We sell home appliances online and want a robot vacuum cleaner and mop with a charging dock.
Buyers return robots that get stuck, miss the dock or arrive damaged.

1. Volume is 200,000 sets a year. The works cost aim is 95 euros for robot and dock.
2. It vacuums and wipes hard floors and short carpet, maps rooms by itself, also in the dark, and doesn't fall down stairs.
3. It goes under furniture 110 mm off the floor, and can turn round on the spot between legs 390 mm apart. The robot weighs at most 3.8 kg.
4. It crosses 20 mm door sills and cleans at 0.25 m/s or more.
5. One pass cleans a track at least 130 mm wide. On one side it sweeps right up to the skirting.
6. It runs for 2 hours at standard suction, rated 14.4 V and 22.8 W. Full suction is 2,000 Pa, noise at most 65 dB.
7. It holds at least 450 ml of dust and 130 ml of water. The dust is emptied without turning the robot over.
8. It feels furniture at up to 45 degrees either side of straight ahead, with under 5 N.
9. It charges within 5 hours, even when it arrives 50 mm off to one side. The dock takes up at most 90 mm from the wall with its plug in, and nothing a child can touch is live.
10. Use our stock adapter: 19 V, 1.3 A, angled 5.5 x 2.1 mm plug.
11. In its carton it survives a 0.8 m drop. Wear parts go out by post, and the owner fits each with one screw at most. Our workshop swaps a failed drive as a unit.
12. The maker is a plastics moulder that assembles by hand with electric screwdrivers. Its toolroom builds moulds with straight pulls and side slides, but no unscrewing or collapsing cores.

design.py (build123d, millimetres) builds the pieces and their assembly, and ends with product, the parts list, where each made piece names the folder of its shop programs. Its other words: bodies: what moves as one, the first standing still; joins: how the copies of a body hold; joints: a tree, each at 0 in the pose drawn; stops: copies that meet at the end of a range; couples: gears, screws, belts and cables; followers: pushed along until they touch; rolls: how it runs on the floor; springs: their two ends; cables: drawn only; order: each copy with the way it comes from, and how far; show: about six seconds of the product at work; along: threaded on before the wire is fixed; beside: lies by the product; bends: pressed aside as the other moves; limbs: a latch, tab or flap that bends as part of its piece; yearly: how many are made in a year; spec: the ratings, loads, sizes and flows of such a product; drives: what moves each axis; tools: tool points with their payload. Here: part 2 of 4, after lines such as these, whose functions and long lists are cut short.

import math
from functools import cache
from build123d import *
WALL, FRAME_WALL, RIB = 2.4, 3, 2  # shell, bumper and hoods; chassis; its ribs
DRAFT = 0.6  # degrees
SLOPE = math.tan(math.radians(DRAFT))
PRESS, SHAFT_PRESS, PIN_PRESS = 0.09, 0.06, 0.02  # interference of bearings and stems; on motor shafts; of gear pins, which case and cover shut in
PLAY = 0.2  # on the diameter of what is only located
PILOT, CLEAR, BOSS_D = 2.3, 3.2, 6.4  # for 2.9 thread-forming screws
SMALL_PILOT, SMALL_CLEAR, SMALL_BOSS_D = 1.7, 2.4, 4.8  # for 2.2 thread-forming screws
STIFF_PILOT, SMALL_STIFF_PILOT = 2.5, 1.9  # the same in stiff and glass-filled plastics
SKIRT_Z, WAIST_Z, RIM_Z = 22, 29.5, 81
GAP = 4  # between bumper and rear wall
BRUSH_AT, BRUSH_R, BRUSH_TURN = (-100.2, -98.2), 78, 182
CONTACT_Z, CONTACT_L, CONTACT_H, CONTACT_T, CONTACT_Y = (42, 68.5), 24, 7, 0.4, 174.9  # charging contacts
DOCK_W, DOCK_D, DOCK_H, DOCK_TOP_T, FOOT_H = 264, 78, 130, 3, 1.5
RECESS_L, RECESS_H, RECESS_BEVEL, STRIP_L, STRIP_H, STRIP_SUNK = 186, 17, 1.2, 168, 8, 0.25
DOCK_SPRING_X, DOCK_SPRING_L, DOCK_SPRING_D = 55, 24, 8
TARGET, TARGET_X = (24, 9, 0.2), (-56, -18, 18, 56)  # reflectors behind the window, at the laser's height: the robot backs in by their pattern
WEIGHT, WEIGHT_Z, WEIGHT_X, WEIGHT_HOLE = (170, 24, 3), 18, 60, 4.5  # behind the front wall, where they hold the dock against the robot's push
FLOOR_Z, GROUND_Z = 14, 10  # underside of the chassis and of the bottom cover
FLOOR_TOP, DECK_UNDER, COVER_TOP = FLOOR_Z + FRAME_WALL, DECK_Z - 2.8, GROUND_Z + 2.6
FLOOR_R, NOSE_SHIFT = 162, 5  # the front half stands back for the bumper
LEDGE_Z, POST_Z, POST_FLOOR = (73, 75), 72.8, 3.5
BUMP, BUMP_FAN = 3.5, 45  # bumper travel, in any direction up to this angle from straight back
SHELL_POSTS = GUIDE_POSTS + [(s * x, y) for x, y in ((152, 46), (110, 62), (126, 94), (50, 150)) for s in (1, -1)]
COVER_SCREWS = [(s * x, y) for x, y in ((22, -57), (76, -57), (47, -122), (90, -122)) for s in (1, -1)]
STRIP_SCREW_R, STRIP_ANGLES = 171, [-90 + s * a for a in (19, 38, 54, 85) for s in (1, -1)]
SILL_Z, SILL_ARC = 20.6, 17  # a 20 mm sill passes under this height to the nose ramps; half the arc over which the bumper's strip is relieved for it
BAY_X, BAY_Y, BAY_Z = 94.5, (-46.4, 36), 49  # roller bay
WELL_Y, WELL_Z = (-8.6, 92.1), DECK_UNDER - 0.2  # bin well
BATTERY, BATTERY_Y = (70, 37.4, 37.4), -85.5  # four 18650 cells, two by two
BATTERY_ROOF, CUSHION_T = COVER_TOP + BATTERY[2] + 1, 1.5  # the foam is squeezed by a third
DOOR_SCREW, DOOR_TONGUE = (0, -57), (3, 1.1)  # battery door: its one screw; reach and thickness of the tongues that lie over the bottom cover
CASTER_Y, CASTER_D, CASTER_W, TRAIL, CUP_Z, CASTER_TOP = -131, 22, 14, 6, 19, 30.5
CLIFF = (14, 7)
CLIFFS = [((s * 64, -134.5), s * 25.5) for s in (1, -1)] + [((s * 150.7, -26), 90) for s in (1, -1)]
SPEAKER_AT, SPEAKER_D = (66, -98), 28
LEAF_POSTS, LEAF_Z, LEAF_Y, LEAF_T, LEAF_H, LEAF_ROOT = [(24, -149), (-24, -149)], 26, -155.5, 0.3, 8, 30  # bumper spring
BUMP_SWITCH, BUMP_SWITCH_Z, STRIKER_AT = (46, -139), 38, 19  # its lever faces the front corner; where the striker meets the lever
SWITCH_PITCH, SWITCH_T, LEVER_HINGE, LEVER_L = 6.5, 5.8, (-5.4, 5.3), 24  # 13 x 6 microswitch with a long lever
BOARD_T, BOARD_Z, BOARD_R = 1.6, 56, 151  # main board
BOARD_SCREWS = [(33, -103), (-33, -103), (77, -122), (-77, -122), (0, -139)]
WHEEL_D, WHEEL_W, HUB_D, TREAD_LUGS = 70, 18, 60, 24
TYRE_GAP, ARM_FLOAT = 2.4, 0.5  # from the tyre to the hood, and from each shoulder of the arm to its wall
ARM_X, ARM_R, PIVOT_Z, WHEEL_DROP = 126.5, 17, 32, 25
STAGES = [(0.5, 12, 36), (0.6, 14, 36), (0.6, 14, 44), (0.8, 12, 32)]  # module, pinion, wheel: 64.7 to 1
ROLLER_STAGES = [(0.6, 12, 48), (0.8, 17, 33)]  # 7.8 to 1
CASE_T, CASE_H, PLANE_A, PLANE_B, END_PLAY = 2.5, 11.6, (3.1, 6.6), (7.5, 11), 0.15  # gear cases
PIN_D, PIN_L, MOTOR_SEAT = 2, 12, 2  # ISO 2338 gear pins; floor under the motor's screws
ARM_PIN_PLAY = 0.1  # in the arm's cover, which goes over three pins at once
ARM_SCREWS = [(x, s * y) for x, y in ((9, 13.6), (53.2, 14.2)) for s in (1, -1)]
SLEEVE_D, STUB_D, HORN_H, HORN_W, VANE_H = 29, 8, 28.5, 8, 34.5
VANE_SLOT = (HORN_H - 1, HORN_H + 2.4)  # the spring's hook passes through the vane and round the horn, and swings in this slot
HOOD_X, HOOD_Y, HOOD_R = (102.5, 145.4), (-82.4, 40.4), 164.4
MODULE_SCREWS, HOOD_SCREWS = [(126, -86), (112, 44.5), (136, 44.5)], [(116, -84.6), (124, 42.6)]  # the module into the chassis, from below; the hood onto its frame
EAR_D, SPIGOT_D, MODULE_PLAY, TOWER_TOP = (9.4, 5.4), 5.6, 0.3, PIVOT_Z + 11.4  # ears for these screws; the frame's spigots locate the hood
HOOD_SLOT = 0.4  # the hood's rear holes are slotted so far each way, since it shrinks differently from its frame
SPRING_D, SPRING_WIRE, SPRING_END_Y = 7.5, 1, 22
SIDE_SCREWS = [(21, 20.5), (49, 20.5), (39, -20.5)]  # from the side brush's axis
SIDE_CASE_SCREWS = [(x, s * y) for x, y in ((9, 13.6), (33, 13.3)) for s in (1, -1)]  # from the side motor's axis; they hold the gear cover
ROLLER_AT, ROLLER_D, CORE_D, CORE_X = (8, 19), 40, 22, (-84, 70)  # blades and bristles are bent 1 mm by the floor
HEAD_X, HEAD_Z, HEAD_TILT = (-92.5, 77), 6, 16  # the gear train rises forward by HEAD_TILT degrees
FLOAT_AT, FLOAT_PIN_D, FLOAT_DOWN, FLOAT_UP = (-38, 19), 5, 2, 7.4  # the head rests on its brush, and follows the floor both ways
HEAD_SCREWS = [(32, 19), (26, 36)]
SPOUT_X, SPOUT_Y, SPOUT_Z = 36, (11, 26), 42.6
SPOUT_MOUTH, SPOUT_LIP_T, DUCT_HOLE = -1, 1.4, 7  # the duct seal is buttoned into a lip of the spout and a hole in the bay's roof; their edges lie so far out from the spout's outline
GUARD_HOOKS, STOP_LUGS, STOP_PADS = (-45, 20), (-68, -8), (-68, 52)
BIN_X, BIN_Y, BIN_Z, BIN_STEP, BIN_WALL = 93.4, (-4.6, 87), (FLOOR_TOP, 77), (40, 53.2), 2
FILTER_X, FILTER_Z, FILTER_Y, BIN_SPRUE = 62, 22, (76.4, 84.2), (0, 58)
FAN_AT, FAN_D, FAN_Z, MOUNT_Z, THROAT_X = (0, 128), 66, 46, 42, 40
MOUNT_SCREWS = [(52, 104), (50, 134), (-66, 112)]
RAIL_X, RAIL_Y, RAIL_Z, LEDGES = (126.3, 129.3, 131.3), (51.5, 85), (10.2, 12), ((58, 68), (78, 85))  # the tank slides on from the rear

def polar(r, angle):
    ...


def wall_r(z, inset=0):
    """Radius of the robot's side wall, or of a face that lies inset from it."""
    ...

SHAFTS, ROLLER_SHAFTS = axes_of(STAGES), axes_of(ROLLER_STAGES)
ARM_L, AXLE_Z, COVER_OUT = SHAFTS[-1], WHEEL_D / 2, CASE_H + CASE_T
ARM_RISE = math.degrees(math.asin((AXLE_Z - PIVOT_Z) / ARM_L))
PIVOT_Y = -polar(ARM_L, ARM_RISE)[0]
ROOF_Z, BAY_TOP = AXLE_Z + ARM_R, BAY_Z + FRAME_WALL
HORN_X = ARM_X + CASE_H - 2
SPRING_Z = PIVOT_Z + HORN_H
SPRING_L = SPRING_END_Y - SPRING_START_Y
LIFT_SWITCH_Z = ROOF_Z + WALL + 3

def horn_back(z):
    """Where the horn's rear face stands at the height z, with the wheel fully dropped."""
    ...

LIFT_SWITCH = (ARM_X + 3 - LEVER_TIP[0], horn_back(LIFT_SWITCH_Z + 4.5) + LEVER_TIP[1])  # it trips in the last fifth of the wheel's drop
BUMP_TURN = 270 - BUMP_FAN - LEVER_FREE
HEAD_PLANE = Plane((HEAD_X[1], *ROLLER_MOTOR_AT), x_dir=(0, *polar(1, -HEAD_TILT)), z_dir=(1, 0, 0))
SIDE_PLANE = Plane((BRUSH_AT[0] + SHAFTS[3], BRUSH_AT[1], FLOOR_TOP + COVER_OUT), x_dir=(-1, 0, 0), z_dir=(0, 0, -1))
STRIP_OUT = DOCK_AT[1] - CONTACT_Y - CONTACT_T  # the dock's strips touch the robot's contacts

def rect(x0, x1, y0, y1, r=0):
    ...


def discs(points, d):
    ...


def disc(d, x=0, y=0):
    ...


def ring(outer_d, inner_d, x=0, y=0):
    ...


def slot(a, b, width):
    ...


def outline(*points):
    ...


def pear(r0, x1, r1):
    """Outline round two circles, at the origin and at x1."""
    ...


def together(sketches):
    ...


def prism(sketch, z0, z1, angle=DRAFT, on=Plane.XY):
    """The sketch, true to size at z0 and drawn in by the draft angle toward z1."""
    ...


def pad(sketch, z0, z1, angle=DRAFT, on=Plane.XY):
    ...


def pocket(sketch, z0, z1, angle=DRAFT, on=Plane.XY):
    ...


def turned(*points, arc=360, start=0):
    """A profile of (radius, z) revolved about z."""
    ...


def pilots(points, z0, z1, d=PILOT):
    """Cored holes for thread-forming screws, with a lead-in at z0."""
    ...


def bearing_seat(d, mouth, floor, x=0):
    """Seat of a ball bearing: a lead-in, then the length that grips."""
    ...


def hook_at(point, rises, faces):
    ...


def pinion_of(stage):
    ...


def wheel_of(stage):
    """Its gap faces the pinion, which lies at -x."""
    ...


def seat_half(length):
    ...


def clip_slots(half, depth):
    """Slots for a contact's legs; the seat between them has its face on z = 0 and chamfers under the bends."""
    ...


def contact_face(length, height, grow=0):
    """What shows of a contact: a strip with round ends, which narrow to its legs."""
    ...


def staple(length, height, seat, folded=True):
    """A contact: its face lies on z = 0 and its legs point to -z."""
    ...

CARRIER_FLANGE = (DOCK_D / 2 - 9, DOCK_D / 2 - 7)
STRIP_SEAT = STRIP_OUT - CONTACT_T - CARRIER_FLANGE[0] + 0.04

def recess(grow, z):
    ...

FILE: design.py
@cache
def make_contact_bar():
    low, high = CARRIER_FLANGE
    face, half = STRIP_OUT - CONTACT_T, seat_half(STRIP_L)
    with BuildPart() as bar:
        pad(recess(1.2, 0), low, high, 0)
        pad(recess(-0.7, 0), high, DOCK_D / 2 - 3, 1)
        with BuildSketch(Plane.XY.offset(DOCK_D / 2 - 3)):
            add(recess(-2, 0))
        extrude(amount=face + STRIP_SUNK - DOCK_D / 2 + 3, taper=15)
        pocket(contact_face(STRIP_L, STRIP_H, 0.2), face, face + STRIP_SUNK, 0)
        pocket(rect(-half + 2.2, half - 2.2, -4.4, 4.4) - discs([(s * DOCK_SPRING_X, 0) for s in (1, -1)], 10), low, face - 2)
        pocket(discs([(s * DOCK_SPRING_X, 0) for s in (1, -1)], 5), low, face - 2)
        add(Pos(0, 0, face) * clip_slots(half, 3), mode=Mode.SUBTRACT)
        pocket(recess(-3.9, 0) - rect(-half, half, -10, 10), face - 3, low, -DRAFT)
    return bar.part


@cache
def make_contact_strip():
    return staple(STRIP_L, STRIP_H, STRIP_SEAT)


@cache
def make_reflector():
    with BuildPart() as tape:
        extrude(cutout((0, 0), TARGET[:2]), TARGET[2])
    return tape.part


@cache
def make_dock_weight():
    with BuildPart() as plate:
        extrude(rect(-WEIGHT[0] / 2, WEIGHT[0] / 2, -WEIGHT[1] / 2, WEIGHT[1] / 2, 3), WEIGHT[2])
        pocket(discs([(WEIGHT_X, 0), (-WEIGHT_X, 0)], WEIGHT_HOLE), 0, WEIGHT[2], 0)
    return plate.part


def spring_tube(outer, wire, length):
    with BuildPart() as coil:
        extrude(ring(outer, outer - 2 * wire), length)
    return coil.part


DOCK_SPRING_WIRE = 0.5


@cache
def make_contact_spring():
    return spring_tube(DOCK_SPRING_D, DOCK_SPRING_WIRE, DOCK_SPRING_L)


# ---- Chassis
def tub(inset):
    """The chassis's dish, or with an inset the room in it."""
    z0, top = FLOOR_Z + inset, 25 + inset
    rim = wall_r(SKIRT_Z, WALL) - 0.3
    rear = turned((0, z0), (FLOOR_R - inset / 3, z0), (rim - inset, SKIRT_Z + inset / 3), (rim - inset - 0.15 * (not inset), top), (0, top))
    nose = turned((0, z0), (FLOOR_R - 0.8 * inset, z0), (FLOOR_R + 2 - inset, SKIRT_Z + inset / 3), (FLOOR_R + 2 - inset - 0.05 * (not inset), top), (0, top))
    edge = GAP / 2 + 0.4 + inset
    behind = prism(outline((edge + 0.2, 10), (200, 10), (200, 30), (edge + (-0.2 if inset else 0.2), 30), (edge, SKIRT_Z)), -200, 200, 0, Plane.YZ)
    return (rear & behind) + (Pos(0, NOSE_SHIFT) * nose & prism(rect(-200, 200, -200, NOSE_SHIFT + 4), 0, 40, 0))


def both_sides(points):
    return [(s * x, y) for s in (1, -1) for x, y in points]


def switch_screws(at, turn=0):
    return both_sides([(at[0] + x, at[1] + y) for x, y in (polar(s * SWITCH_PITCH / 2, turn) for s in (1, -1))])


def switch_posts(length, width):
    return together([Location((s * BUMP_SWITCH[0], BUMP_SWITCH[1], 0), s * BUMP_TURN) * rect(-length / 2, length / 2, -width / 2, width / 2) for s in (1, -1)])


def hood_outline(side, inset=0):
    (x0, x1), (y0, y1) = HOOD_X, HOOD_Y
    return rect(side * (x0 + inset), side * (x1 - inset), y0 + inset, y1 - inset) & disc(2 * (HOOD_R - inset))


def module_ears(side, grow=0):
    """Ears of a wheel module's frame and hood, each joined to its end wall."""
    ear = lambda x, y, r: disc(2 * r, x, y) + rect(x - r, x + r, y, y - math.copysign(5.2, y))
    return together([ear(side * x, y, d / 2 + grow) for points, d in zip((MODULE_SCREWS, HOOD_SCREWS), EAR_D) for x, y in points])


def module_room(side):
    """The way of a wheel module into the chassis from below: its ears seat under three towers."""
    return prism(hood_outline(side, -MODULE_PLAY), FLOOR_Z, TOWER_TOP + 1) + prism(module_ears(side, MODULE_PLAY), FLOOR_Z, PIVOT_Z + WALL)


def corner_tie(side):
    """It carries the chassis's rim round the front corner of a wheel module, over the bumper's strip."""
    return hood_outline(side, -MODULE_PLAY - RIB) & rect(side * 128, side * 200, -100, -58)


def ledge_windows():
    """Room over the ledges of the tank's rails; the rear ledge has a lead-in."""
    top, (front, (y0, y1)) = RAIL_Z[1], LEDGES
    section = rect(*front, top, SKIRT_Z) + outline((y0, top), (y1 - 2.5, top), (y1, top - 1), (y1, SKIRT_Z), (y0, SKIRT_Z))
    plan = together([rect(s * RAIL_X[0], s * RAIL_X[1], *ys) for s in (1, -1) for ys in LEDGES])
    return prism(section, -140, 140, 0, Plane.YZ) & prism(plan, top - 1, SKIRT_Z, -DRAFT)


def pivot_bores(side, play=0.15):
    """The two journals of a wheel arm, half in the frame and half in the hood."""
    along = lambda d, x0, x1: prism(disc(d + 2 * play, PIVOT_Y, PIVOT_Z), side * x0, side * x1, 0, Plane.YZ)
    return [along(SLEEVE_D, HOOD_X[0] - 1, HOOD_X[0] + 4), along(STUB_D, HOOD_X[1] - 4, HOOD_X[1] + 1)]


def cliff_outline(grow):
    return together([Location((*at, 0), angle) * rect(-CLIFF[0] / 2 - grow, CLIFF[0] / 2 + grow, -CLIFF[1] / 2 - grow, CLIFF[1] / 2 + grow, 1.5) for at, angle in CLIFFS])


def speaker_holes():
    return discs([(SPEAKER_AT[0] + x, SPEAKER_AT[1] + y) for x, y in [(0, 0), *[polar(4.6, 60 * k) for k in range(6)], *[polar(9.2, 30 * k) for k in range(12)]]], 3)


def side_screws():
    return [(BRUSH_AT[0] + x, BRUSH_AT[1] + y) for x, y in SIDE_SCREWS]


def fan_room(inset):
    with BuildSketch() as room:
        add(rect(-THROAT_X - FRAME_WALL + inset, THROAT_X + FRAME_WALL - inset, WELL_Y[1] - 1.2 - 2 * inset, 152 - inset))
        fillet(room.vertices().group_by(Axis.Y)[-1], 26 - inset)
    return room.sketch


def tongues():
    """They lie over the bumper's strip and keep it from rising."""
    return together([Rot(0, 0, angle) * rect(157, 168, -6, 6) for angle in (-90, -118, -62)])


def cutout(at, size, grow=0):
    return Pos(*at) * rect(-size[0] / 2 - grow, size[0] / 2 + grow, -size[1] / 2 - grow, size[1] / 2 + grow, 1)


def sector(a0, a1):
    return outline((0, 0), polar(300, a0), polar(300, a1))


RIBS = [  # on both sides: from, to, top; low at the rear and high at the front, which keeps the weight on the caster
    ((152, 46), (126, 94), 36), ((110, 62), (126, 94), 36), ((110, 62), (96.5, 62), 36), ((152, 46), (161, 48.7), 36), ((126, 94), (135, 100.7), 36),
    ((76, 91), (76, 152), 25), ((42, 120), (121, 120), 25), ((50, 150), (54, 162), 36), ((50, 150), (34, 140), 36), ((15, 151), (15, 170), 25),
    ((10, -66), (10, -48), 48), ((33, -66), (33, -48), 48), ((36, -128), (32, -106), 52), ((36, -128), (21.5, -129), 52), ((16, -116), (16, -106), 52)]
BATTERY_PORT, BATTERY_CUTOUT, BATTERY_PLUG, SOCKET_WALL = (12, BATTERY_Y), (14, 8), (10, 4), 1.6  # the pack plugs in as it goes home
BAY_PORT, BAY_CUTOUT, SOCKET_H = (28, -28), (9, 7), 2.5  # socket for the roller head's lead
TONGUE_Z = SKIRT_Z + 0.3
THROAT_Z, GRILLE_SLOTS = FILTER_Z + 5.5, 8  # the opening behind the filter


@cache
def make_chassis():
    side_top = SIDE_PLANE.origin.Z - CASE_T
    length, width, _ = BATTERY
    battery = lambda grow: rect(-length / 2 - grow, length / 2 + grow, BATTERY_Y - width / 2 - grow, BATTERY_Y + width / 2 + grow, 2 + grow)
    with BuildPart() as bin_room:
        pad(rect(-BAY_X, BAY_X, WELL_Y[0] + FRAME_WALL - 0.4, WELL_Y[1] - FRAME_WALL, 1.2), WELL_Z, FLOOR_TOP)
        pocket(rect(-100, 100, -20, BAY_Y[1] + FRAME_WALL), FLOOR_Z, BAY_TOP)
    with BuildPart() as chassis:
        add(tub(0))
        add(tub(FRAME_WALL), mode=Mode.SUBTRACT)
        for side in (1, -1):  # ties round the wheel modules, screens behind the bumper's gaps, rails for the tank
            add(prism(corner_tie(side), FLOOR_TOP, TONGUE_Z + 8) - prism(ring(400, 2 * FLOOR_R, 0, NOSE_SHIFT), FLOOR_Z, TONGUE_Z, 0))
            pad(disc(4, side * (MODULE_SCREWS[0][0] + 7), MODULE_SCREWS[0][1] + 0.8), FLOOR_TOP, 25, 0)
            (inner, web, outer), (front, rear) = [side * x for x in RAIL_X], RAIL_Y
            pad(rect(web, outer, front, rear) + rect(inner, web, front, front + RIB), FLOOR_Z, RAIL_Z[0])
            pad(together([rect(inner, (web + outer) / 2, *ys) for ys in LEDGES]), *RAIL_Z[::-1], 0)
            pad(rect(side * (FLOOR_R - 1.2), side * (FLOOR_R + 1.2), -7, 9), SKIRT_Z - 2, POST_Z - 0.4)
            pad(rect(side * BAY_X, side * (HOOD_X[0] - 0.6), FLOAT_AT[0] - 5, FLOAT_AT[0] + 5), FLOOR_Z, FLOAT_AT[1] + 5)  # seats of the roller head
        # roller bay, bin well, room under the fan, battery and caster wells
        pad(rect(-BAY_X - FRAME_WALL, BAY_X + FRAME_WALL, BAY_Y[0] - FRAME_WALL, WELL_Y[0] + 5), FLOOR_Z, BAY_TOP)
        pad(rect(-BAY_X - FRAME_WALL, BAY_X + FRAME_WALL, *WELL_Y), FLOOR_Z, WELL_Z)
        pad(fan_room(0), FLOOR_Z, MOUNT_Z)
        pad(battery(3.4), FLOOR_Z, BATTERY_ROOF + FRAME_WALL)
        pad(disc(45.6, 0, CASTER_Y), FLOOR_Z, CASTER_TOP + FRAME_WALL)
        pad(disc(9, 0, CASTER_Y), CASTER_TOP + FRAME_WALL, CASTER_TOP + 9)
        # inner walls and ribs
        for side in (1, -1):
            pad(Pos(0, NOSE_SHIFT) * (ring(2 * (FLOOR_R + 1.9), 2 * (FLOOR_R - 1.1)) & sector(-90 + side * 25, -90 + side * 48)), SKIRT_Z, POST_Z - 0.4)
        ribs = [prism(slot(*ends, RIB + 0.4), FLOOR_Z + 1, top) for a, b, top in RIBS for ends in ((a, b), ((-a[0], a[1]), (-b[0], b[1])))]
        dish = turned((0, FLOOR_Z + 1), (FLOOR_R, FLOOR_Z + 1), (170, SKIRT_Z), (169, POST_Z), (0, POST_Z))
        add([rib & dish for rib in ribs])
        # posts and bosses
        pad(discs(SHELL_POSTS, 11.6), FLOOR_Z + 1, POST_Z)
        pad(discs(BOARD_SCREWS[2:], 8), FLOOR_Z, BOARD_Z)
        pad(discs(BOARD_SCREWS[:2], BOSS_D), BATTERY_ROOF + FRAME_WALL, BOARD_Z)
        pad(discs([*COVER_SCREWS, DOOR_SCREW], BOSS_D), FLOOR_TOP, FLOOR_Z + 9)
        pad(discs(both_sides(MODULE_SCREWS), EAR_D[0] + 4.6), FLOOR_TOP, PIVOT_Z + 5)
        pad(discs(both_sides(MODULE_SCREWS), BOSS_D), PIVOT_Z + 5, TOWER_TOP)
        tall = [(MOUNT_SCREWS, MOUNT_Z), (side_screws(), side_top), (LEAF_POSTS, LEAF_Z)]
        for points, z in tall:
            pad(discs(points, BOSS_D + 0.4), FLOOR_Z, z)
        pad(switch_posts(12.8, 6.4), FLOOR_Z, BUMP_SWITCH_Z)
        pad(ring(SPEAKER_D + 4, SPEAKER_D + 0.4, *SPEAKER_AT), FLOOR_TOP, FLOOR_TOP + 3, 0)
        pad(ring(SPEAKER_D + 1, SPEAKER_D - 4, *SPEAKER_AT), FLOOR_TOP, FLOOR_TOP + 1, 0)
        pad(tongues(), TONGUE_Z, 25, 0)
        # rooms, from above
        add(bin_room.part, mode=Mode.SUBTRACT)
        for face, low, high in ((BIN_Y[0], BAY_TOP, WELL_Z - 0.2), (BIN_STEP[0] - 0.37, FLOOR_TOP, BAY_TOP - 0.5)):  # ribs that hold the bin against the filter's gasket
            rib = Pos(face, 0) * outline((-2.4, low), ((high - low) * SLOPE - 0.14, low), (3.5 * SLOPE - 0.14, high - 3.5), (-1.5, high), (-2.4, high))
            add(prism(rib, -80, 80, 0, Plane.YZ) & prism(together([rect(s * 69, s * 71.6, -20, 50) for s in (1, -1)]), low, high))
        pocket(disc(9, *BIN_SPRUE), FLOOR_TOP, FLOOR_TOP - 0.5, 0)  # room for the stub of the bin's sprue
        add(ledge_windows(), mode=Mode.SUBTRACT)
        pocket(fan_room(FRAME_WALL) & rect(-50, 50, WELL_Y[1] + 0.2, 200), MOUNT_Z, FLOOR_TOP)
        pocket(rect(-THROAT_X, THROAT_X, WELL_Y[1] - 5, WELL_Y[1] + 2), MOUNT_Z, WELL_Z, -DRAFT)
        pitch = (2 * THROAT_X - 2) / GRILLE_SLOTS  # grille behind the filter, too fine for a finger
        pocket(together([rect(2 - THROAT_X + k * pitch, -THROAT_X + (k + 1) * pitch, WELL_Y[1] - 5, WELL_Y[1] + 2) for k in range(GRILLE_SLOTS)]), MOUNT_Z, THROAT_Z)
        # rooms, from below
        pocket(rect(-BAY_X, BAY_X, *BAY_Y), FLOOR_Z, BAY_Z)
        pocket(together([rect(x - 12, x + 12, BAY_Y[1] - 1, BAY_Y[1] + 8, 1) for x in GUARD_HOOKS]), FLOOR_Z, FLOOR_Z + 1.4, 0)  # under the guard's finger tabs
        for side in (1, -1):
            add(module_room(side), mode=Mode.SUBTRACT)
            pocket(rect(side * (ARM_X - 39), side * HOOD_X[0], PIVOT_Y - 13, PIVOT_Y + 13), FLOOR_Z, BAY_TOP + 1, -DRAFT)  # way for the wheel's motor
        pilots(both_sides(MODULE_SCREWS), PIVOT_Z + WALL, TOWER_TOP)
        pocket(battery(0.8), FLOOR_Z, BATTERY_ROOF)
        pad(discs(BOARD_SCREWS[:2], 4.8), BATTERY_ROOF, BOARD_Z - 7.4, 0)  # they keep the screws' tips from the cells
        pocket(cutout(BATTERY_PORT, BATTERY_CUTOUT, 1.5), BATTERY_ROOF, BATTERY_ROOF + FRAME_WALL - SOCKET_WALL, 0)
        pocket(disc(40.4, 0, CASTER_Y), FLOOR_Z, CASTER_TOP)
        pocket(disc(4.3, 0, CASTER_Y), CASTER_TOP, CASTER_TOP + 9, 0.5)
        r = FLOAT_PIN_D / 2 + 0.12
        add(prism(disc(2 * r, *FLOAT_AT) + outline((FLOAT_AT[0] - r, FLOAT_AT[1]), (FLOAT_AT[0] + r, FLOAT_AT[1]), (FLOAT_AT[0] + r + 0.1, FLOOR_Z), (FLOAT_AT[0] - r - 0.1, FLOOR_Z)), -101, 101, 0, Plane.YZ) & prism(rect(-100.4, 100.4, -60, 0), FLOOR_Z, 30), mode=Mode.SUBTRACT)
        pocket(discs(SHELL_POSTS, 7.6), FLOOR_Z, POST_Z - POST_FLOOR)
        pocket(discs(SHELL_POSTS, CLEAR), POST_Z - POST_FLOOR, POST_Z, 0)
        pocket(discs(BOARD_SCREWS[2:], 4), FLOOR_Z, BOARD_Z - 9)
        pocket(switch_posts(8.8, 3), FLOOR_Z, BUMP_SWITCH_Z - 5)
        pilots(switch_screws(BUMP_SWITCH, BUMP_TURN), BUMP_SWITCH_Z, BUMP_SWITCH_Z - 5, 1.6)
        pilots(BOARD_SCREWS, BOARD_Z, BOARD_Z - 7.4)
        pilots([*COVER_SCREWS, DOOR_SCREW], FLOOR_Z, FLOOR_Z + 9)
        for points, z in tall:
            depth = 8.6 if z == LEAF_Z else 8.2
            pilots(points, z, z - depth)
            if z - depth - 1.5 > FLOOR_Z + 1:
                pocket(discs(points, 3.2), FLOOR_Z, z - depth - 1.5)
        # openings: duct, sockets, side brush, cliff sensors, speaker
        pocket(spout(DUCT_HOLE), BAY_Z, BAY_TOP, 0)
        pocket(cutout(BAY_PORT, BAY_CUTOUT), BAY_Z, BAY_TOP, 0)
        pocket(cutout(BATTERY_PORT, BATTERY_CUTOUT), BATTERY_ROOF, BATTERY_ROOF + FRAME_WALL, 0)
        pocket(disc(11.4, *BRUSH_AT) + cliff_outline(0) + speaker_holes(), FLOOR_Z, FLOOR_TOP, 0)
        pocket(discs([(SIDE_PLANE.origin.X - x, BRUSH_AT[1] + y) for x, y in SIDE_CASE_SCREWS], 6), FLOOR_Z, FLOOR_TOP, 0)  # room for the screw heads under the side drive
    return chassis.part


NOSE_RAMP, NOSE_RAMP_X = [(-165.3, SILL_Z), (-165.3, SILL_Z + 0.8), (-159.1, SILL_Z + 0.8), (-157.2, 13.9), (-154, 13.9), (-150.8, GROUND_Z), (-151.2, 6), (-152.6, 6)], 8  # lifts the nose onto a 20 mm sill
GUARD_RAMP, GUARD_RAMP_X, RAMP_W = [(-34, GROUND_Z), (-21.2, GROUND_Z), (-21.4, 3.8), (-22.6, 3.8)], 45, 2.4  # leads the sill under the roller guard


def ramps(profile, x):
    heights = [z for _, z in profile]
    return prism(outline(*profile), -60, 60, 0, Plane.YZ) & prism(together([rect(s * (x - RAMP_W / 2), s * (x + RAMP_W / 2), -170, 0) for s in (1, -1)]), max(heights), min(heights))


@cache
def make_bottom_cover():
    top, edge = COVER_TOP, -21
    with BuildSketch() as plan:
        add(disc(2 * (FLOOR_R - 1), 0, NOSE_SHIFT) & rect(-200, 200, -200, edge))
        add(together([rect(s * (HOOD_X[0] + WALL - 0.4), s * 200, HOOD_Y[0] + 2, 0) for s in (1, -1)]), mode=Mode.SUBTRACT)
        add(rect(HEAD_X[1] - 3, BAY_X - 0.6, BAY_Y[0], 0) + rect(HEAD_X[1], 110, FLOAT_AT[0] + 5, 0), mode=Mode.SUBTRACT)
    with BuildPart() as cover:
        extrude(Plane.XY.offset(GROUND_Z) * plan.sketch, top - GROUND_Z)
        pad(plan.sketch & ring(2 * (FLOOR_R - 2), 2 * (FLOOR_R - 4), 0, NOSE_SHIFT), top, FLOOR_Z, 0)
        pad(rect(-BAY_X - 6, BAY_X + 6, BAY_Y[0] - 2.2, BAY_Y[0] - 0.4) + disc(44.4, 0, CASTER_Y), top, FLOOR_Z, 0)
        pad(discs(COVER_SCREWS, 9.4), top, FLOOR_Z, 0)
        for side in (1, -1):  # saddles under the head's pins
            pad(rect(side * (BAY_X + 0.4), side * (BAY_X + 5.4), FLOAT_AT[0] - 1.6, FLOAT_AT[0] + 1.6), top, FLOAT_AT[1] - FLOAT_PIN_D / 2 - 0.1)
        drop = (edge - 0.2 - FLOAT_AT[0]) * math.tan(math.radians(FLOAT_DOWN))
        pad(together([rect(x - 4, x + 4, edge - 2.4, edge - 0.2) for x in STOP_LUGS]), top, ROLLER_AT[1] - 2 - drop)  # the head hangs on these when the robot is lifted
        add([ramps(NOSE_RAMP, NOSE_RAMP_X), ramps(GUARD_RAMP, GUARD_RAMP_X)])
        pocket(discs(COVER_SCREWS, 6.2), GROUND_Z, top, 0)
        pocket(discs(COVER_SCREWS, CLEAR) + disc(11.4, *BRUSH_AT), GROUND_Z, FLOOR_Z, 0)
        pocket(disc(41, 0, CASTER_Y), GROUND_Z, FLOOR_Z)
        pocket(door_outline(0.3), GROUND_Z, FLOOR_Z, 0)
        pocket((cliff_outline(0.3) & rect(-100, 100, -200, 0)) + speaker_holes(), GROUND_Z, top, 0)
    return cover.part


def door_outline(grow=0):
    """The battery door, with an ear for its screw."""
    x, y = BATTERY[0] / 2 + 0.7 + grow, BATTERY[1] / 2 + 0.7 + grow
    return rect(-x, x, BATTERY_Y - y, BATTERY_Y + y, 2) + rect(-14 - grow, 14 + grow, BATTERY_Y, DOOR_SCREW[1] + 6 + grow, 2)


@cache
def make_battery_door():
    reach, thick = DOOR_TONGUE
    front, rear = BATTERY_Y - BATTERY[1] / 2 - 0.7, BATTERY_Y + BATTERY[1] / 2
    with BuildPart() as door:
        extrude(Plane.XY.offset(GROUND_Z) * door_outline(), COVER_TOP - GROUND_Z)
        pad(together([rect(s * 14, s * 34, front - reach, front + 4) for s in (1, -1)]), COVER_TOP, COVER_TOP + thick, 0)  # under the pack's round edge
        pad(rect(-13, 13, rear - 3, DOOR_SCREW[1] + 5), COVER_TOP, FLOOR_Z, 0)  # stiffens the ear and bears on the chassis
        pocket(disc(6.2, *DOOR_SCREW), GROUND_Z, COVER_TOP, 0)
        pocket(disc(CLEAR, *DOOR_SCREW), GROUND_Z, FLOOR_Z, 0)
    return door.part


@cache
def make_battery_cushion():
    with BuildPart() as foam:
        extrude(rect(-32, 32, -9.5, 9.5, 2) - cutout((BATTERY_PORT[0], 0), BATTERY_CUTOUT, 2), CUSHION_T)
    return foam.part


def leaf_line():
    """The bumper spring's right leaf: its slope in degrees, and its length to just past the bumper's boss."""
    x, y = polar(STRIP_SCREW_R, STRIP_ANGLES[0])
    reach = math.hypot(x - LEAF_ROOT, y - LEAF_Y)
    radius = SMALL_BOSS_D / 2 - 0.2 + (LEAF_Z + 1.5 + LEAF_H - SKIRT_Z) * SLOPE
    return math.degrees(math.atan2(LEAF_Y - y, x - LEAF_ROOT) - math.asin(radius / reach)), reach + BUMP + 1


LEAF_BEND_R, LEAF_FOOT, LEAF_TAB = 1.2, 11, 8


@cache
def make_bumper_spring():
    angle, length = leaf_line()
    t, r = LEAF_T, LEAF_BEND_R
    low, top = r + t + 1, r + t + LEAF_H
    with BuildPart() as spring:
        section = rect(t + r, LEAF_FOOT, 0, t) + rect(0, t, t + r, low) + (ring(2 * (r + t), 2 * r, t + r, t + r) & rect(0, t + r, 0, t + r))
        for x, _ in LEAF_POSTS:
            extrude(Plane.YZ.offset(x) * section, LEAF_TAB / 2, both=True)
        bend = ring(2 * (r + t), 2 * r, LEAF_ROOT, -r) & outline((LEAF_ROOT, -r), (LEAF_ROOT, 5), (LEAF_ROOT + polar(5, 90 - angle)[0], -r + polar(5, 90 - angle)[1]))
        leaf = Location((LEAF_ROOT, -r, 0), -angle) * rect(0, length, r, r + t) + bend + rect(0, LEAF_ROOT, 0, t)
        wing = prism(leaf, low, top, 0)
        add([wing, wing.mirror(Plane.YZ)])
        pocket(discs([(x, y - LEAF_Y) for x, y in LEAF_POSTS], CLEAR), 0, t, 0)
    return spring.part


# ---- Caster: the swivel is the z axis
def axle_keyhole():
    """The axle snaps in through a neck, so the wheel pulls out for cleaning; a slit lets the prongs spring."""
    z = CASTER_D / 2
    return disc(3 - PRESS, TRAIL, z) + rect(TRAIL - 0.6, TRAIL + 0.6, z, z + 7) + outline((TRAIL - 1.18, z), (TRAIL - 1.18, z - 1.4), (TRAIL - 2.2, z - 4.2), (TRAIL + 2.2, z - 4.2), (TRAIL + 1.18, z - 1.4), (TRAIL + 1.18, z))


@cache
def make_caster_fork():
    axle, half, top = CASTER_D / 2, CASTER_W / 2 + 0.3, CASTER_TOP - 2.5
    with BuildPart() as fork:
        add(turned((0, top - 4.5), (4, top - 4.5), (4.1, top - 2), (16.9, top - 2), (17.1, CUP_Z), (19, CUP_Z), (18.8, top), (4.4, top), (4.2, CASTER_TOP), (0, CASTER_TOP)))
        for side in (1, -1):
            cheek = outline((-3, top - 1), (TRAIL - 4, axle), (TRAIL + 4, axle), (11, top - 1)) + disc(8, TRAIL, axle)
            add(prism(cheek, side * half, side * (half + 3), 0, Plane.YZ) & prism(rect(side * (half - 0.05), side * (half + 2.8), -20, 20), top, 0))
        pocket(disc(4 - PRESS), CASTER_TOP, top - 4.5, 0)
        pocket(axle_keyhole(), -12, 12, 0, Plane.YZ)
    return fork.part


@cache
def make_caster_wheel():
    r, w = CASTER_D / 2, CASTER_W / 2
    with BuildPart() as wheel:
        with BuildSketch(Plane.XZ):
            with BuildLine():
                Polyline((r - 1.5, w), (r - 3, w), (r - 3.1, 1), (3.7, 1), (3.6, w), (1.65, w), (1.58, 0), (1.65, -w), (3.6, -w), (3.7, -1), (r - 3.1, -1), (r - 3, -w), (r - 1.5, -w))
                ThreePointArc((r - 1.5, -w), (r, 0), (r - 1.5, w))
            make_face()
        revolve(axis=Axis.Z)
    return wheel.part


STEM = (4, 16.2, 7, 1.5)  # shank, its length, head, its height


def stem_profile():
    d, length, head, high = STEM
    return [(0, -length), (d / 2 - 0.4, -length), (d / 2, 0.6 - length), (d / 2, 0), (head / 2, 0), (head / 2, high - 0.4), (head / 2 - 0.4, high), (0, high)]


@cache
def make_caster_stem():
    with BuildPart() as stem:
        revolve(Plane.XZ * outline(*stem_profile()), Axis.Z)
    return stem.part


# ---- Gear trains: the motor's face lies on z = 0 and the train runs along x
def pinion(stage, shaft_d, top):
    with BuildPart() as part:
        extrude(Plane.XY.offset(PLANE_A[0] - 0.3) * pinion_of(stage), top - PLANE_A[0] + 0.3)
        pocket(disc(shaft_d - SHAFT_PRESS), PLANE_A[0] - 0.3, top, 0)
    return part.part


@cache
def make_motor_pinion():
    return pinion(STAGES[0], 2, PLANE_A[1] + 0.5)


@cache
def make_roller_pinion():
    return pinion(ROLLER_STAGES[0], 2.3, PLANE_A[1] + 0.5)


def cluster(driven, driving, wheel_on_a):
    """A wheel and the next stage's pinion in one, on a pin."""
    wheel, teeth = (PLANE_A, (PLANE_A[1], PLANE_B[1] + 0.1)) if wheel_on_a else (PLANE_B, (PLANE_A[0], PLANE_B[0]))
    with BuildPart() as part:
        extrude(Plane.XY.offset(wheel[0]) * wheel_of(driven), wheel[1] - wheel[0])
        extrude(Plane.XY.offset(teeth[0]) * pinion_of(driving), teeth[1] - teeth[0])
        extrude(Plane.XY.offset(CASE_T + END_PLAY) * disc(4.6), CASE_H - CASE_T - 2 * END_PLAY)
        root = driven[0] * (driven[2] - 3.1)
        face, way = (wheel[0], 1) if wheel_on_a else (wheel[1], -1)
        pocket(ring(root - 3.2, 5.8), face, face + way * 1.5, 0)  # web
        pocket(disc(PIN_D + 0.1), 0, CASE_H, 0)
    return part.part


@cache
def make_first_gear():
    return cluster(STAGES[0], STAGES[1], True)


@cache
def make_second_gear():
    return cluster(STAGES[1], STAGES[2], False)


@cache
def make_third_gear():
    return cluster(STAGES[2], STAGES[3], True)


@cache
def make_roller_gear():
    return cluster(*ROLLER_STAGES, True)


AXLE_D, AXLE_FLATS, BEARING_TOP = 6, 4.6, 1  # axle in a 686 bearing
WHEEL_OFFSET = 1  # from the arm to the wheel


def flats(d, across):
    return disc(d) & rect(-across / 2, across / 2, -d, d)


@cache
def make_axle_gear():
    low, high = PLANE_B[0] - 0.4, PLANE_B[1] + 0.1
    with BuildPart() as part:
        extrude(Plane.XY.offset(low) * wheel_of(STAGES[3]), high - low)
        pocket(ring(19, 9), high, high - 1.8, 0)
        add(turned((0, BEARING_TOP - 5), (AXLE_D / 2 + PRESS / 2, BEARING_TOP - 5), (AXLE_D / 2 + PRESS / 2, BEARING_TOP), (3.5, BEARING_TOP), (3.6, low), (3.6, high), (3.6, CASE_H - END_PLAY), (2.9, CASE_H - END_PLAY), (2.9, COVER_OUT), (0, COVER_OUT)))
        pad(flats(AXLE_D, AXLE_FLATS), BEARING_TOP - 5, BEARING_TOP - 13)
        pocket(disc(3), COVER_OUT, -2)
        pilots([(0, 0)], BEARING_TOP - 13, BEARING_TOP - 4.5, SMALL_PILOT)
    return part.part


def gear_case(plan, room, pins, boss_d, motor_screws, screw_d, widest=0):
    """Tray of a gear train, with its pin holes and the motor's seat; it is drafted away from the level widest."""
    pad(plan, widest, CASE_H - widest)
    pocket(room, CASE_H, CASE_T)
    pocket(discs([(x, 0) for x in pins], PIN_D - PIN_PRESS), CASE_T, 1, 0)
    pocket(disc(boss_d + 0.1) + discs([(0, s * motor_screws) for s in (1, -1)], screw_d + 0.3), 0, CASE_T, 0)
    pocket(discs([(0, s * motor_screws) for s in (1, -1)], 2 * screw_d + 0.3), CASE_T, MOTOR_SEAT, 0)


def gear_cover(plan, pins, play=PIN_PRESS):
    extrude(Plane.XY.offset(CASE_H) * plan, CASE_T)
    pocket(discs([(x, 0) for x in pins], PIN_D + play), CASE_H, COVER_OUT - 1, 0)


def arm_outline(inset=0):
    return slot((0, 0), (ARM_L, 0), 2 * (ARM_R - inset))


def wheel_arm(side):
    sleeve_end, shoulder = HOOD_X[0] - ARM_X, HOOD_X[0] + WALL + ARM_FLOAT - ARM_X
    with BuildPart() as arm:
        gear_case(arm_outline(), arm_outline(1.7) - discs(ARM_SCREWS, SMALL_BOSS_D), SHAFTS[1:4], 6.4, 8.5, 3, CASE_H)
        add(turned((12.5, 0), (15.4, 0), (15.1, shoulder), (SLEEVE_D / 2, shoulder), (SLEEVE_D / 2 - 0.04, sleeve_end), (12.8, sleeve_end)))  # sleeve round the motor
        pad(disc(17.4, ARM_L, 0), 0, BEARING_TOP - 5)
        bearing_seat(13, BEARING_TOP - 5, BEARING_TOP, ARM_L)
        pocket(disc(10.8, ARM_L, 0), BEARING_TOP, CASE_T, 3)
        pad(rect(-HORN_W / 2, HORN_W / 2, side * (ARM_R - 1.2), side * (HORN_H + 3), 1), CASE_H, CASE_H - 4)  # horn for the spring
        pad(rect(HORN_W / 2 - 2, HORN_W / 2, side * (ARM_R - 1.2), side * VANE_H), CASE_H, 1)  # vane for the lift switch
        pocket(disc(3, 0, side * HORN_H), CASE_H, CASE_H - 4)
        pocket(rect(0, HORN_W, *[side * y for y in VANE_SLOT]), CASE_H - 4, 1, -DRAFT)
        pilots(ARM_SCREWS, CASE_H, CASE_T + 0.8, SMALL_STIFF_PILOT)
    return arm.part


@cache
def make_left_wheel_arm():
    return wheel_arm(1)


@cache
def make_right_wheel_arm():
    with BuildPart() as arm:
        add(mirror(wheel_arm(1), Plane.XZ, mode=Mode.PRIVATE))
    return arm.part

@cache
def make_arm_cover():
    shoulder = HOOD_X[1] - WALL - ARM_FLOAT - ARM_X
    with BuildPart() as cover:
        gear_cover(arm_outline(), SHAFTS[1:4], ARM_PIN_PLAY)
        pad(disc(STUB_D + 3), COVER_OUT, shoulder, 0)
        pad(disc(STUB_D), shoulder, HOOD_X[1] - ARM_X, 0)
        pocket(disc(5), CASE_H, shoulder + 1.4)
        pocket(discs(ARM_SCREWS, SMALL_CLEAR) + disc(6, ARM_L, 0), CASE_H, COVER_OUT, 0)
    return cover.part


@cache
def make_wheel_hub():
    r, outer, inner = HUB_D / 2, -WHEEL_OFFSET, -WHEEL_OFFSET - WHEEL_W
    seat, middle = BEARING_TOP - 5, -WHEEL_OFFSET - WHEEL_W / 2
    with BuildPart() as hub:
        add(turned((0, seat), (4, seat), (4.1, seat - 1), (5, seat - 1.1), (5.2, seat - 8.3), (r - 2.4, seat - 8.3), (r - 2.2, outer), (r - 0.2, outer), (r, middle), (r - 0.2, inner), (r - 2.2, inner), (r - 2.4, seat - 10.5), (0, seat - 10.5)))
        pad(together([Rot(0, 0, 60 * k) * rect(4.8, r - 2, -0.7, 0.7) for k in range(6)]), seat - 8.3, seat - 2)
        pocket(flats(AXLE_D + 0.1, AXLE_FLATS + 0.06), seat, seat - 8.3)
        pocket(disc(SMALL_CLEAR), seat - 8.3, seat - 10.5, 0)
    return hub.part


@cache
def make_tyre():
    r, outer, inner = HUB_D / 2, -WHEEL_OFFSET, -WHEEL_OFFSET - WHEEL_W
    middle, tread = (outer + inner) / 2, WHEEL_D / 2
    with BuildPart() as tyre:
        add(turned((r - 0.2, outer), (tread - 1.2, outer), (tread - 0.15, outer - 1), (tread, middle), (tread - 0.15, inner + 1), (tread - 1.2, inner), (r - 0.2, inner), (r, middle)))
        for face, start in ((outer, 0), (inner, 0.5)):  # the lugs of the two halves are staggered
            grooves = together([Rot(0, 0, 360 * (k + start + 0.25) / TREAD_LUGS) * rect(tread - 2.2, tread + 2, -1.7, 1.7) for k in range(TREAD_LUGS)])
            pocket(grooves, face, middle + math.copysign(0.6, face - middle), 1)
    return tyre.part


@cache
def make_left_wheel_frame():
    with BuildPart() as frame:
        pad(hood_outline(1) + module_ears(1), FLOOR_Z, PIVOT_Z)
        pad(discs(MODULE_SCREWS, SPIGOT_D), PIVOT_Z, PIVOT_Z + WALL - 0.4)
        pocket(hood_outline(1, WALL), PIVOT_Z, FLOOR_Z)
        add(pivot_bores(1), mode=Mode.SUBTRACT)
        pocket(discs(MODULE_SCREWS, 6.4), FLOOR_Z, PIVOT_Z - WALL)
        pocket(discs(MODULE_SCREWS, CLEAR), PIVOT_Z - WALL, PIVOT_Z + WALL, -DRAFT)
        pilots(HOOD_SCREWS, PIVOT_Z, PIVOT_Z - 8, SMALL_STIFF_PILOT)
        pocket(discs(HOOD_SCREWS, 2.6), FLOOR_Z, PIVOT_Z - 9.5)
    return frame.part


@cache
def make_right_wheel_frame():
    with BuildPart() as frame:
        add(mirror(make_left_wheel_frame(), Plane.YZ, mode=Mode.PRIVATE))
    return frame.part


def wheel_hood():
    x0, tyre_room = HOOD_X[0], ARM_X - WHEEL_OFFSET + TYRE_GAP
    drum = lambda r: prism(disc(2 * r, 0, AXLE_Z), 90, 150, 0, Plane.YZ)
    horn_front = PIVOT_Y - HORN_W / 2 - HORN_H * math.tan(math.radians(ARM_RISE))
    switch = switch_screws(LIFT_SWITCH)[:2]
    with BuildPart() as hood:
        pad(hood_outline(1, 0.2), PIVOT_Z, ROOF_Z + WALL)
        add(prism(rect(x0 + 0.2, tyre_room + 2.2, -45, 45), PIVOT_Z, 76) & drum(WHEEL_D / 2 + TYRE_GAP + WALL))
        pad(module_ears(1, -0.2), PIVOT_Z, PIVOT_Z + WALL, 0)
        pocket(hood_outline(1, WALL), PIVOT_Z, ROOF_Z)
        add(prism(rect(x0 + WALL, tyre_room, -45, 45), PIVOT_Z, 76) & drum(WHEEL_D / 2 + TYRE_GAP), mode=Mode.SUBTRACT)
        add(pivot_bores(1), mode=Mode.SUBTRACT)
        pocket(rect(ARM_X + 0.4, HORN_X + 2.6, horn_front - 0.2, horn_back(ROOF_Z + WALL)), ROOF_Z, ROOF_Z + WALL, 0)
        for (front, *rear), d in ((MODULE_SCREWS, SPIGOT_D + PLAY), (HOOD_SCREWS, SMALL_CLEAR)):
            pocket(together([disc(d, *front), *[slot((x, y - HOOD_SLOT), (x, y + HOOD_SLOT), d) for x, y in rear]]), PIVOT_Z, PIVOT_Z + WALL, 0)
        pad(discs(switch, SMALL_BOSS_D), ROOF_Z + WALL, LIFT_SWITCH_Z)
        pilots(switch, LIFT_SWITCH_Z, ROOF_Z, SMALL_PILOT)
        # hook for the spring's eye, moulded through a window
        pad(rect(HORN_X - 2, HORN_X + 2, SPRING_END_Y - 0.05, SPRING_END_Y + 3.2), ROOF_Z + WALL, SPRING_Z + 3.4)
        pad(rect(HORN_X - 1.8, HORN_X + 1.8, SPRING_END_Y + 2, SPRING_END_Y + 5), SPRING_Z + 1.2, SPRING_Z + 3.4, 0)
        add(hood_window(1), mode=Mode.SUBTRACT)
    return hood.part


def hood_window(side):
    return prism(rect(side * (HORN_X - 2.2), side * (HORN_X + 2.2), SPRING_END_Y + 3, SPRING_END_Y + 5.4), ROOF_Z, SPRING_Z + 1.2)


@cache
def make_left_wheel_hood():
    return wheel_hood()


@cache
def make_right_wheel_hood():
    with BuildPart() as hood:
        add(mirror(make_left_wheel_hood(), Plane.YZ, mode=Mode.PRIVATE))
    return hood.part


@cache
def make_suspension_spring():
    return spring_tube(SPRING_D, SPRING_WIRE, SPRING_L)


# ---- Side brush
SIDE_L, SIDE_SHAFT_END = SHAFTS[3], 6.6


def side_ears():
    return [(SIDE_L - x, y) for x, y in SIDE_SCREWS]


def side_outline(inset=0):
    return pear(ARM_R - inset, SIDE_L, 15.6 - inset)


@cache
def make_side_gear_case():
    with BuildPart() as case:
        gear_case(side_outline(), side_outline(1.5) - discs(SIDE_CASE_SCREWS, SMALL_BOSS_D), SHAFTS[1:3], 6.4, 12.5, 2.5)
        pad(together([slot((x, math.copysign(ARM_R + 1.8, y)), (x, y), 7) for x, y in side_ears()]), CASE_T, 0, 0)
        pocket(discs(side_ears(), CLEAR) + disc(6, SIDE_L, 0), 0, CASE_T, 0)
        pilots(SIDE_CASE_SCREWS, CASE_H, CASE_T + 0.8, SMALL_STIFF_PILOT)
    return case.part


@cache
def make_side_gear_cover():
    with BuildPart() as cover:
        gear_cover(side_outline(), SHAFTS[1:3])
        pad(side_outline(1.65) - side_outline(2.85) - discs(SIDE_CASE_SCREWS, SMALL_BOSS_D + 0.4), CASE_H, CASE_H - 0.45, 0)  # locating lip
        pad(disc(11, SIDE_L, 0), COVER_OUT, COVER_OUT + 3, 0)
        pocket(disc(7.2, SIDE_L, 0), CASE_H, COVER_OUT + 3, 0.5)
        pocket(discs(SIDE_CASE_SCREWS, SMALL_CLEAR), CASE_H, COVER_OUT, 0)
    return cover.part


@cache
def make_side_brush_gear():
    end = SIDE_PLANE.origin.Z - SIDE_SHAFT_END
    shoulder = SIDE_PLANE.origin.Z - GROUND_Z + 0.4
    with BuildPart() as part:
        extrude(Plane.XY.offset(PLANE_A[0]) * wheel_of(STAGES[2]), PLANE_A[1] - PLANE_A[0])
        pocket(ring(21, 10), PLANE_A[0], PLANE_A[0] + 1.5, 0)
        add(turned((0, 0), (2.9, 0), (2.9, CASE_T + END_PLAY), (4.2, CASE_T + END_PLAY), (4.2, PLANE_A[1]), (4.15, CASE_H - END_PLAY), (3.48, CASE_H - END_PLAY), (3.38, shoulder), (0, shoulder)))
        pad(rect(-2.3, 2.3, -2.3, 2.3), shoulder, end, 0)
        pocket(disc(3.4), 0, 15)
        pilots([(0, 0)], end, end - 7, SMALL_PILOT)
    return part.part


BRUSH_ARM, TUFT_ROOT, TUFT_KNEE, TUFT_TIP = 42, (34, 4.4), (58, 0.8), (BRUSH_R, 1)  # the arms end; the bristles start, meet the floor and end (radius, height)
TUFT_DROOP = math.degrees(math.atan2(TUFT_ROOT[1] - TUFT_KNEE[1], TUFT_KNEE[0] - TUFT_ROOT[0]))  # free, the tips would stand 3 mm lower: the floor bends them up


def tuft_plane(turn):
    return Rot(0, 0, turn) * Plane((TUFT_ROOT[0], 0, TUFT_ROOT[1]), x_dir=(0, 1, 0), z_dir=(polar(1, TUFT_DROOP)[0], 0, -polar(1, TUFT_DROOP)[1])).location


@cache
def make_bristle_tuft():
    held = BRUSH_ARM - TUFT_ROOT[0] + 1
    upright = lambda r, z: Plane(tuft_plane(0).inverse() * Plane((r, 0, z), x_dir=(0, 1, 0), z_dir=(1, 0, 0)).location)
    with BuildPart() as tuft:
        extrude(rect(-1.4, 1.4, -0.7, 0.7), held)
        for plane, width, high in ((Plane.XY.offset(held), 2.8, 1.4), (upright(*TUFT_KNEE), 6, 2 * TUFT_KNEE[1]), (upright(*TUFT_TIP), 10, 2 * TUFT_TIP[1])):
            with BuildSketch(plane):
                Rectangle(width, high)
        loft(ruled=True)
    return tuft.part


def brush_arms(low, high):
    """Three arms that droop toward the floor, between two heights at the bristles' root."""
    fall = math.tan(math.radians(TUFT_DROOP))
    z = lambda r, lift: TUFT_ROOT[1] + (TUFT_ROOT[0] - r) * fall + lift
    arm = prism(outline((11, z(11, low)), (BRUSH_ARM, z(BRUSH_ARM, low)), (BRUSH_ARM, z(BRUSH_ARM, high)), (11, z(11, high))), -2.4, 2.4, 0, Plane.XZ)
    return [Rot(0, 0, 120 * k) * arm for k in range(3)]


@cache
def make_side_brush():
    top = GROUND_Z - 0.4
    with BuildPart() as brush:
        add(turned((0, 2.6), (7, 2.6), (12, 3.6), (12, top - 1), (11, top), (0, top)))
        add(brush_arms(-1.6, 1.6))
        pocket(ring(19, 10.5), top, SIDE_SHAFT_END - 0.6, 3)
        pocket(rect(-2.33, 2.33, -2.33, 2.33), top, SIDE_SHAFT_END, 0)
        pocket(disc(5), 2.6, SIDE_SHAFT_END - 1.8, 0)
        pocket(disc(SMALL_CLEAR), 2.6, top, 0)
        add([tuft_plane(120 * k) * make_bristle_tuft() for k in range(3)], mode=Mode.SUBTRACT)
    return brush.part


# ---- Roller head
CHAMBER_R, CAP_W = ROLLER_D / 2 + 1, 13
GUARD_Z, GUARD_CATCH = HEAD_Z - 2.5, ROLLER_AT[1] + 2
GUARD_RETURN = 0.7  # 40 degree ramp under the rear barbs: the guard pulls off there with 10 N and swings out of the front ones
GUARD_HALF, GUARD_TAB = 26.4, (18, 4.6, 1.6)  # finger tabs at those barbs


def spout(grow):
    return rect(-SPOUT_X - grow, SPOUT_X + grow, SPOUT_Y[0] - grow, SPOUT_Y[1] + grow, 4 + grow)


def chamber(r, lean, x0, x1):
    y, z = ROLLER_AT
    low = (z - HEAD_Z) * lean
    with BuildSketch() as section:
        with BuildLine():
            Polyline((y + r, z), (y + r + low, HEAD_Z), (y - r - low, HEAD_Z), (y - r, z))
            ThreePointArc((y - r, z), (y, z + r), (y + r, z))
        make_face()
    return prism(section.sketch, x0, x1, 0, Plane.YZ)


def guard_tabs():
    width, out, _ = GUARD_TAB
    return together([rect(x - width / 2, x + width / 2, ROLLER_AT[0] + GUARD_HALF - 2, ROLLER_AT[0] + GUARD_HALF + out, 1.5) for x in GUARD_HOOKS])


def guard_hooks():
    """Place, grip and ramp of each."""
    y, out, grip = ROLLER_AT[0], CHAMBER_R + 3.2, GUARD_CATCH - HEAD_Z
    return [(hook_at((x, y + s * out, HEAD_Z), (0, 0, 1), (0, -s, 0)), grip + max(ramp, 0.05), ramp) for x in GUARD_HOOKS for s, ramp in ((1, GUARD_RETURN), (-1, 0))]


@cache
def make_roller_housing():
    (x0, x1), (y, z) = HEAD_X, ROLLER_AT
    out = CHAMBER_R + 2
    drafted_end = prism(outline((x0 + SLOPE * (50 - z), 50), (x0, z), (x0 + SLOPE * z, 0), (100, 0), (100, 50)), -60, 60, 0, Plane.XZ)
    with BuildPart() as housing:
        add(chamber(out, -SLOPE, x0 - 1, x1) & drafted_end)
        pad(spout(SPOUT_MOUTH + 3), z + 8, SPOUT_Z)
        for hy, hz in HEAD_SCREWS:  # bosses for the gear case
            foot = [outline((hy + 2.7, hz), (hy - 2.7, hz), (hy - 2.9, z + 5), (hy + 2.9, z + 5))] if hz > z else []
            add(prism(together([disc(5.4, hy, hz), *foot]), x1 - 9, x1, 0, Plane.YZ) & prism(rect(x1 - 9, x1 + 5, -50, 50), z - 3, 50))
        lugs = [rect(x - 4, x + 4, y + s * (out - 1), y + s * (out + 1.1)) for x in GUARD_HOOKS for s in (1, -1)]
        lugs += [rect(x - 3, x + 3, -24, y - out + 1) for x in STOP_LUGS] + [rect(x0, x0 + 12, FLOAT_AT[0] - 2.5, y - out + 1)]
        pad(together(lugs), z - 2, GUARD_CATCH, 0)
        pad(together([rect(x - 3, x + 3, y - 2, y + 2) for x in STOP_PADS]), z + CHAMBER_R + 1, z + out + 1, 0)  # they meet the bay's roof
        pad(disc(FLOAT_PIN_D, *FLOAT_AT), x0 + 3, -BAY_X - 5.2, 0, Plane.YZ)
        pad(disc(FLOAT_PIN_D + 3, *FLOAT_AT), x0 + 2, -BAY_X + 0.35, 0, Plane.YZ)
        add(chamber(CHAMBER_R, SLOPE, x0, x1) & prism(rect(x0 + 2.2, 100, -60, 60), HEAD_Z, 50), mode=Mode.SUBTRACT)
        pocket(spout(SPOUT_MOUTH + 1.2), z, SPOUT_Z - SPOUT_LIP_T)
        pocket(spout(SPOUT_MOUTH), SPOUT_Z - SPOUT_LIP_T, SPOUT_Z, 0)
        add(cap_slot(), mode=Mode.SUBTRACT)
        add([Plane((x1, hy, hz), z_dir=(-1, 0, 0)).location * turned((0, 0), (SMALL_PILOT / 2 + 0.3, 0), (SMALL_PILOT / 2, 0.4), (SMALL_PILOT / 2, 7.6), (0, 7.6)) for hy, hz in HEAD_SCREWS], mode=Mode.SUBTRACT)
    return housing.part


def cap_slot():
    y, z = ROLLER_AT
    return prism(rect(HEAD_X[0] - 1, HEAD_X[0] + 4, y - CAP_W / 2 - 0.3, y + CAP_W / 2 + 0.3), HEAD_Z, z + CAP_W / 2 + 0.05)


def on_head(y, z):
    point = HEAD_PLANE.to_local_coords(Vector(HEAD_X[1], y, z))
    return point.X, point.Y


def roller_case_outline(inset):
    mid, end = ROLLER_SHAFTS[1:]
    return slot((0, 0), (mid, 0), 2 * (15.6 - inset)) + Pos(mid, 0) * pear(17.4 - inset, end - mid, 16.3 - inset)


ROLLER_CASE_SCREWS = [(6, 15.4), (6, -15.4), (46, 16.2)]


@cache
def make_roller_gear_case():
    end = ROLLER_SHAFTS[2]
    ears = [on_head(*p) for p in HEAD_SCREWS]
    with BuildPart() as case:
        gear_case(roller_case_outline(0) + discs(ROLLER_CASE_SCREWS, SMALL_BOSS_D + 0.2), roller_case_outline(1.6) - discs(ROLLER_CASE_SCREWS, SMALL_BOSS_D), ROLLER_SHAFTS[1:2], 10, 8, 2.5)
        wall = disc(2 * CHAMBER_R + 4, end, 0) & outline(on_head(-40, HEAD_Z), on_head(60, HEAD_Z), on_head(60, 60), on_head(-40, 60))
        pad((wall + discs(ears, 5.4)) - roller_case_outline(1), CASE_T, 0, 0)  # end wall of the roller's chamber
        pad(disc(20, end, 0), 0, BEARING_TOP - 5)
        bearing_seat(16, BEARING_TOP - 5, BEARING_TOP, end)
        pocket(disc(13.6, end, 0), BEARING_TOP, CASE_T, 3)
        pocket(discs(ears, SMALL_CLEAR), 0, CASE_T, 0)
        pilots(ROLLER_CASE_SCREWS, CASE_H, CASE_T + 0.8, SMALL_STIFF_PILOT)
    return case.part


@cache
def make_roller_gear_cover():
    x, y = on_head(*FLOAT_AT)
    shoulder = BAY_X - 0.35 - HEAD_X[1]
    with BuildPart() as cover:
        gear_cover(roller_case_outline(0) + discs(ROLLER_CASE_SCREWS, SMALL_BOSS_D + 0.2) + disc(FLOAT_PIN_D + 3, x, y), ROLLER_SHAFTS[1:2])
        pad(disc(FLOAT_PIN_D + 3, x, y), COVER_OUT, shoulder)
        pad(disc(FLOAT_PIN_D, x, y), shoulder, shoulder + 5.5, 0.5)
        pocket(disc(2.4, x, y), CASE_H, shoulder + 4)
        pocket(discs(ROLLER_CASE_SCREWS, SMALL_CLEAR) + disc(6, ROLLER_SHAFTS[2], 0), CASE_H, COVER_OUT, 0)
    return cover.part


DRIVE_SQUARE = 5.5


@cache
def make_roller_drive_gear():
    low, high = PLANE_B[0] - 0.4, PLANE_B[1] + 0.1
    with BuildPart() as part:
        extrude(Plane.XY.offset(low) * wheel_of(ROLLER_STAGES[1]), high - low)
        pocket(ring(20, 10), high, high - 1.8, 0)
        add(turned((0, BEARING_TOP - 5), (4 + PRESS / 2, BEARING_TOP - 5), (4 + PRESS / 2, BEARING_TOP), (4.5, BEARING_TOP), (4.6, low), (4.6, CASE_H - END_PLAY), (2.9, CASE_H - END_PLAY), (2.9, COVER_OUT), (0, COVER_OUT)))
        pad(rect(-DRIVE_SQUARE / 2, DRIVE_SQUARE / 2, -DRIVE_SQUARE / 2, DRIVE_SQUARE / 2, 0.9), BEARING_TOP - 5, BEARING_TOP - 13, 4)  # tapered, so that the roller tilts out
        pocket(disc(3.4), COVER_OUT, BEARING_TOP - 6)
    return part.part


CORE_WALL, ROW_W, ROW_SWING, CHANNEL_D, CHANNEL_LIP, RIM_L = 2.2, 3, 5, 27, 1.4, 3  # each row stands in a channel, with its ends under the plugs' rims
CORE_MIDDLE = sum(CORE_X) / 2
CORE_SPRUE = (-1, CORE_MIDDLE)  # a pip between two channels


def wave(width, outer_d=ROLLER_D, inner_d=CORE_D, short=0):
    """A row that swings to and fro along the roller and sweeps the dirt to the middle."""
    z0, z1 = CORE_X
    line = lambda x: [(x - ROW_SWING, z0), (x + ROW_SWING, CORE_MIDDLE), (x - ROW_SWING, z1)]
    with BuildSketch() as row:
        with BuildLine():
            left, right = line(-width / 2), line(width / 2)
            ThreePointArc(*left)
            Line(left[-1], right[-1])
            ThreePointArc(*right[::-1])
            Line(right[0], left[0])
        make_face()
    with BuildPart() as part:
        extrude(Plane.XZ * row.sketch, -ROLLER_D / 2 - 1)
        extrude(Plane.XY.offset(z0 + short) * Rot(0, 0, -90) * ring(outer_d, inner_d), z1 - z0 - 2 * short, mode=Mode.INTERSECT)
    return part.part


def core_bore(end):
    return prism(disc(CORE_D - 2 * CORE_WALL), CORE_X[end], CORE_MIDDLE)


@cache
def make_roller_core():
    channel = wave(ROW_W + 2 * CHANNEL_LIP, CHANNEL_D, CORE_D - 2) - wave(ROW_W, ROLLER_D, CORE_D - 3)
    with BuildPart() as core:
        extrude(Plane.XY.offset(CORE_X[0]) * Rot(0, 0, 45) * disc(CORE_D), CORE_X[1] - CORE_X[0])
        add([Rot(0, 0, 90 * k) * channel for k in range(4)])
        pad(disc(3, *CORE_SPRUE), 1 - CORE_D / 2, -CHANNEL_D / 2, on=Plane.XZ)
        add([core_bore(0), core_bore(1)], mode=Mode.SUBTRACT)
    return core.part


def core_plug(bore):
    """Flange on z = 0 to 2, spigot and rim toward -z."""
    r, rim = CORE_D / 2 - CORE_WALL - 0.03, CHANNEL_D / 2 + 0.1
    add(turned((0, 2), (rim + 1.4, 2), (rim + 1.5, 0), (rim + 1.4, -RIM_L), (rim, -RIM_L), (rim - 0.04, 0), (r, 0), (r - 0.08, -8), (r - 2, -8), (r - 2.1, 0), (bore, 0), (bore - 0.1, -6.5), (0, -6.5)))


@cache
def make_roller_drive_plug():
    with BuildPart() as plug:
        core_plug(5.2)
        half = DRIVE_SQUARE / 2 + 0.1
        pocket(rect(-half, half, -half, half, 0.5), 2, -6.5)
    return plug.part


@cache
def make_roller_idle_plug():
    with BuildPart() as plug:
        core_plug(2.2)
        add(turned((0, 2), (2.7, 2), (2.7, 2.6), (2 + PRESS / 2, 2.6), (2 + PRESS / 2, 6.3), (1.7, 6.6), (0, 6.6)))
        pocket(disc(5), 0, -6.5, 0)
    return plug.part
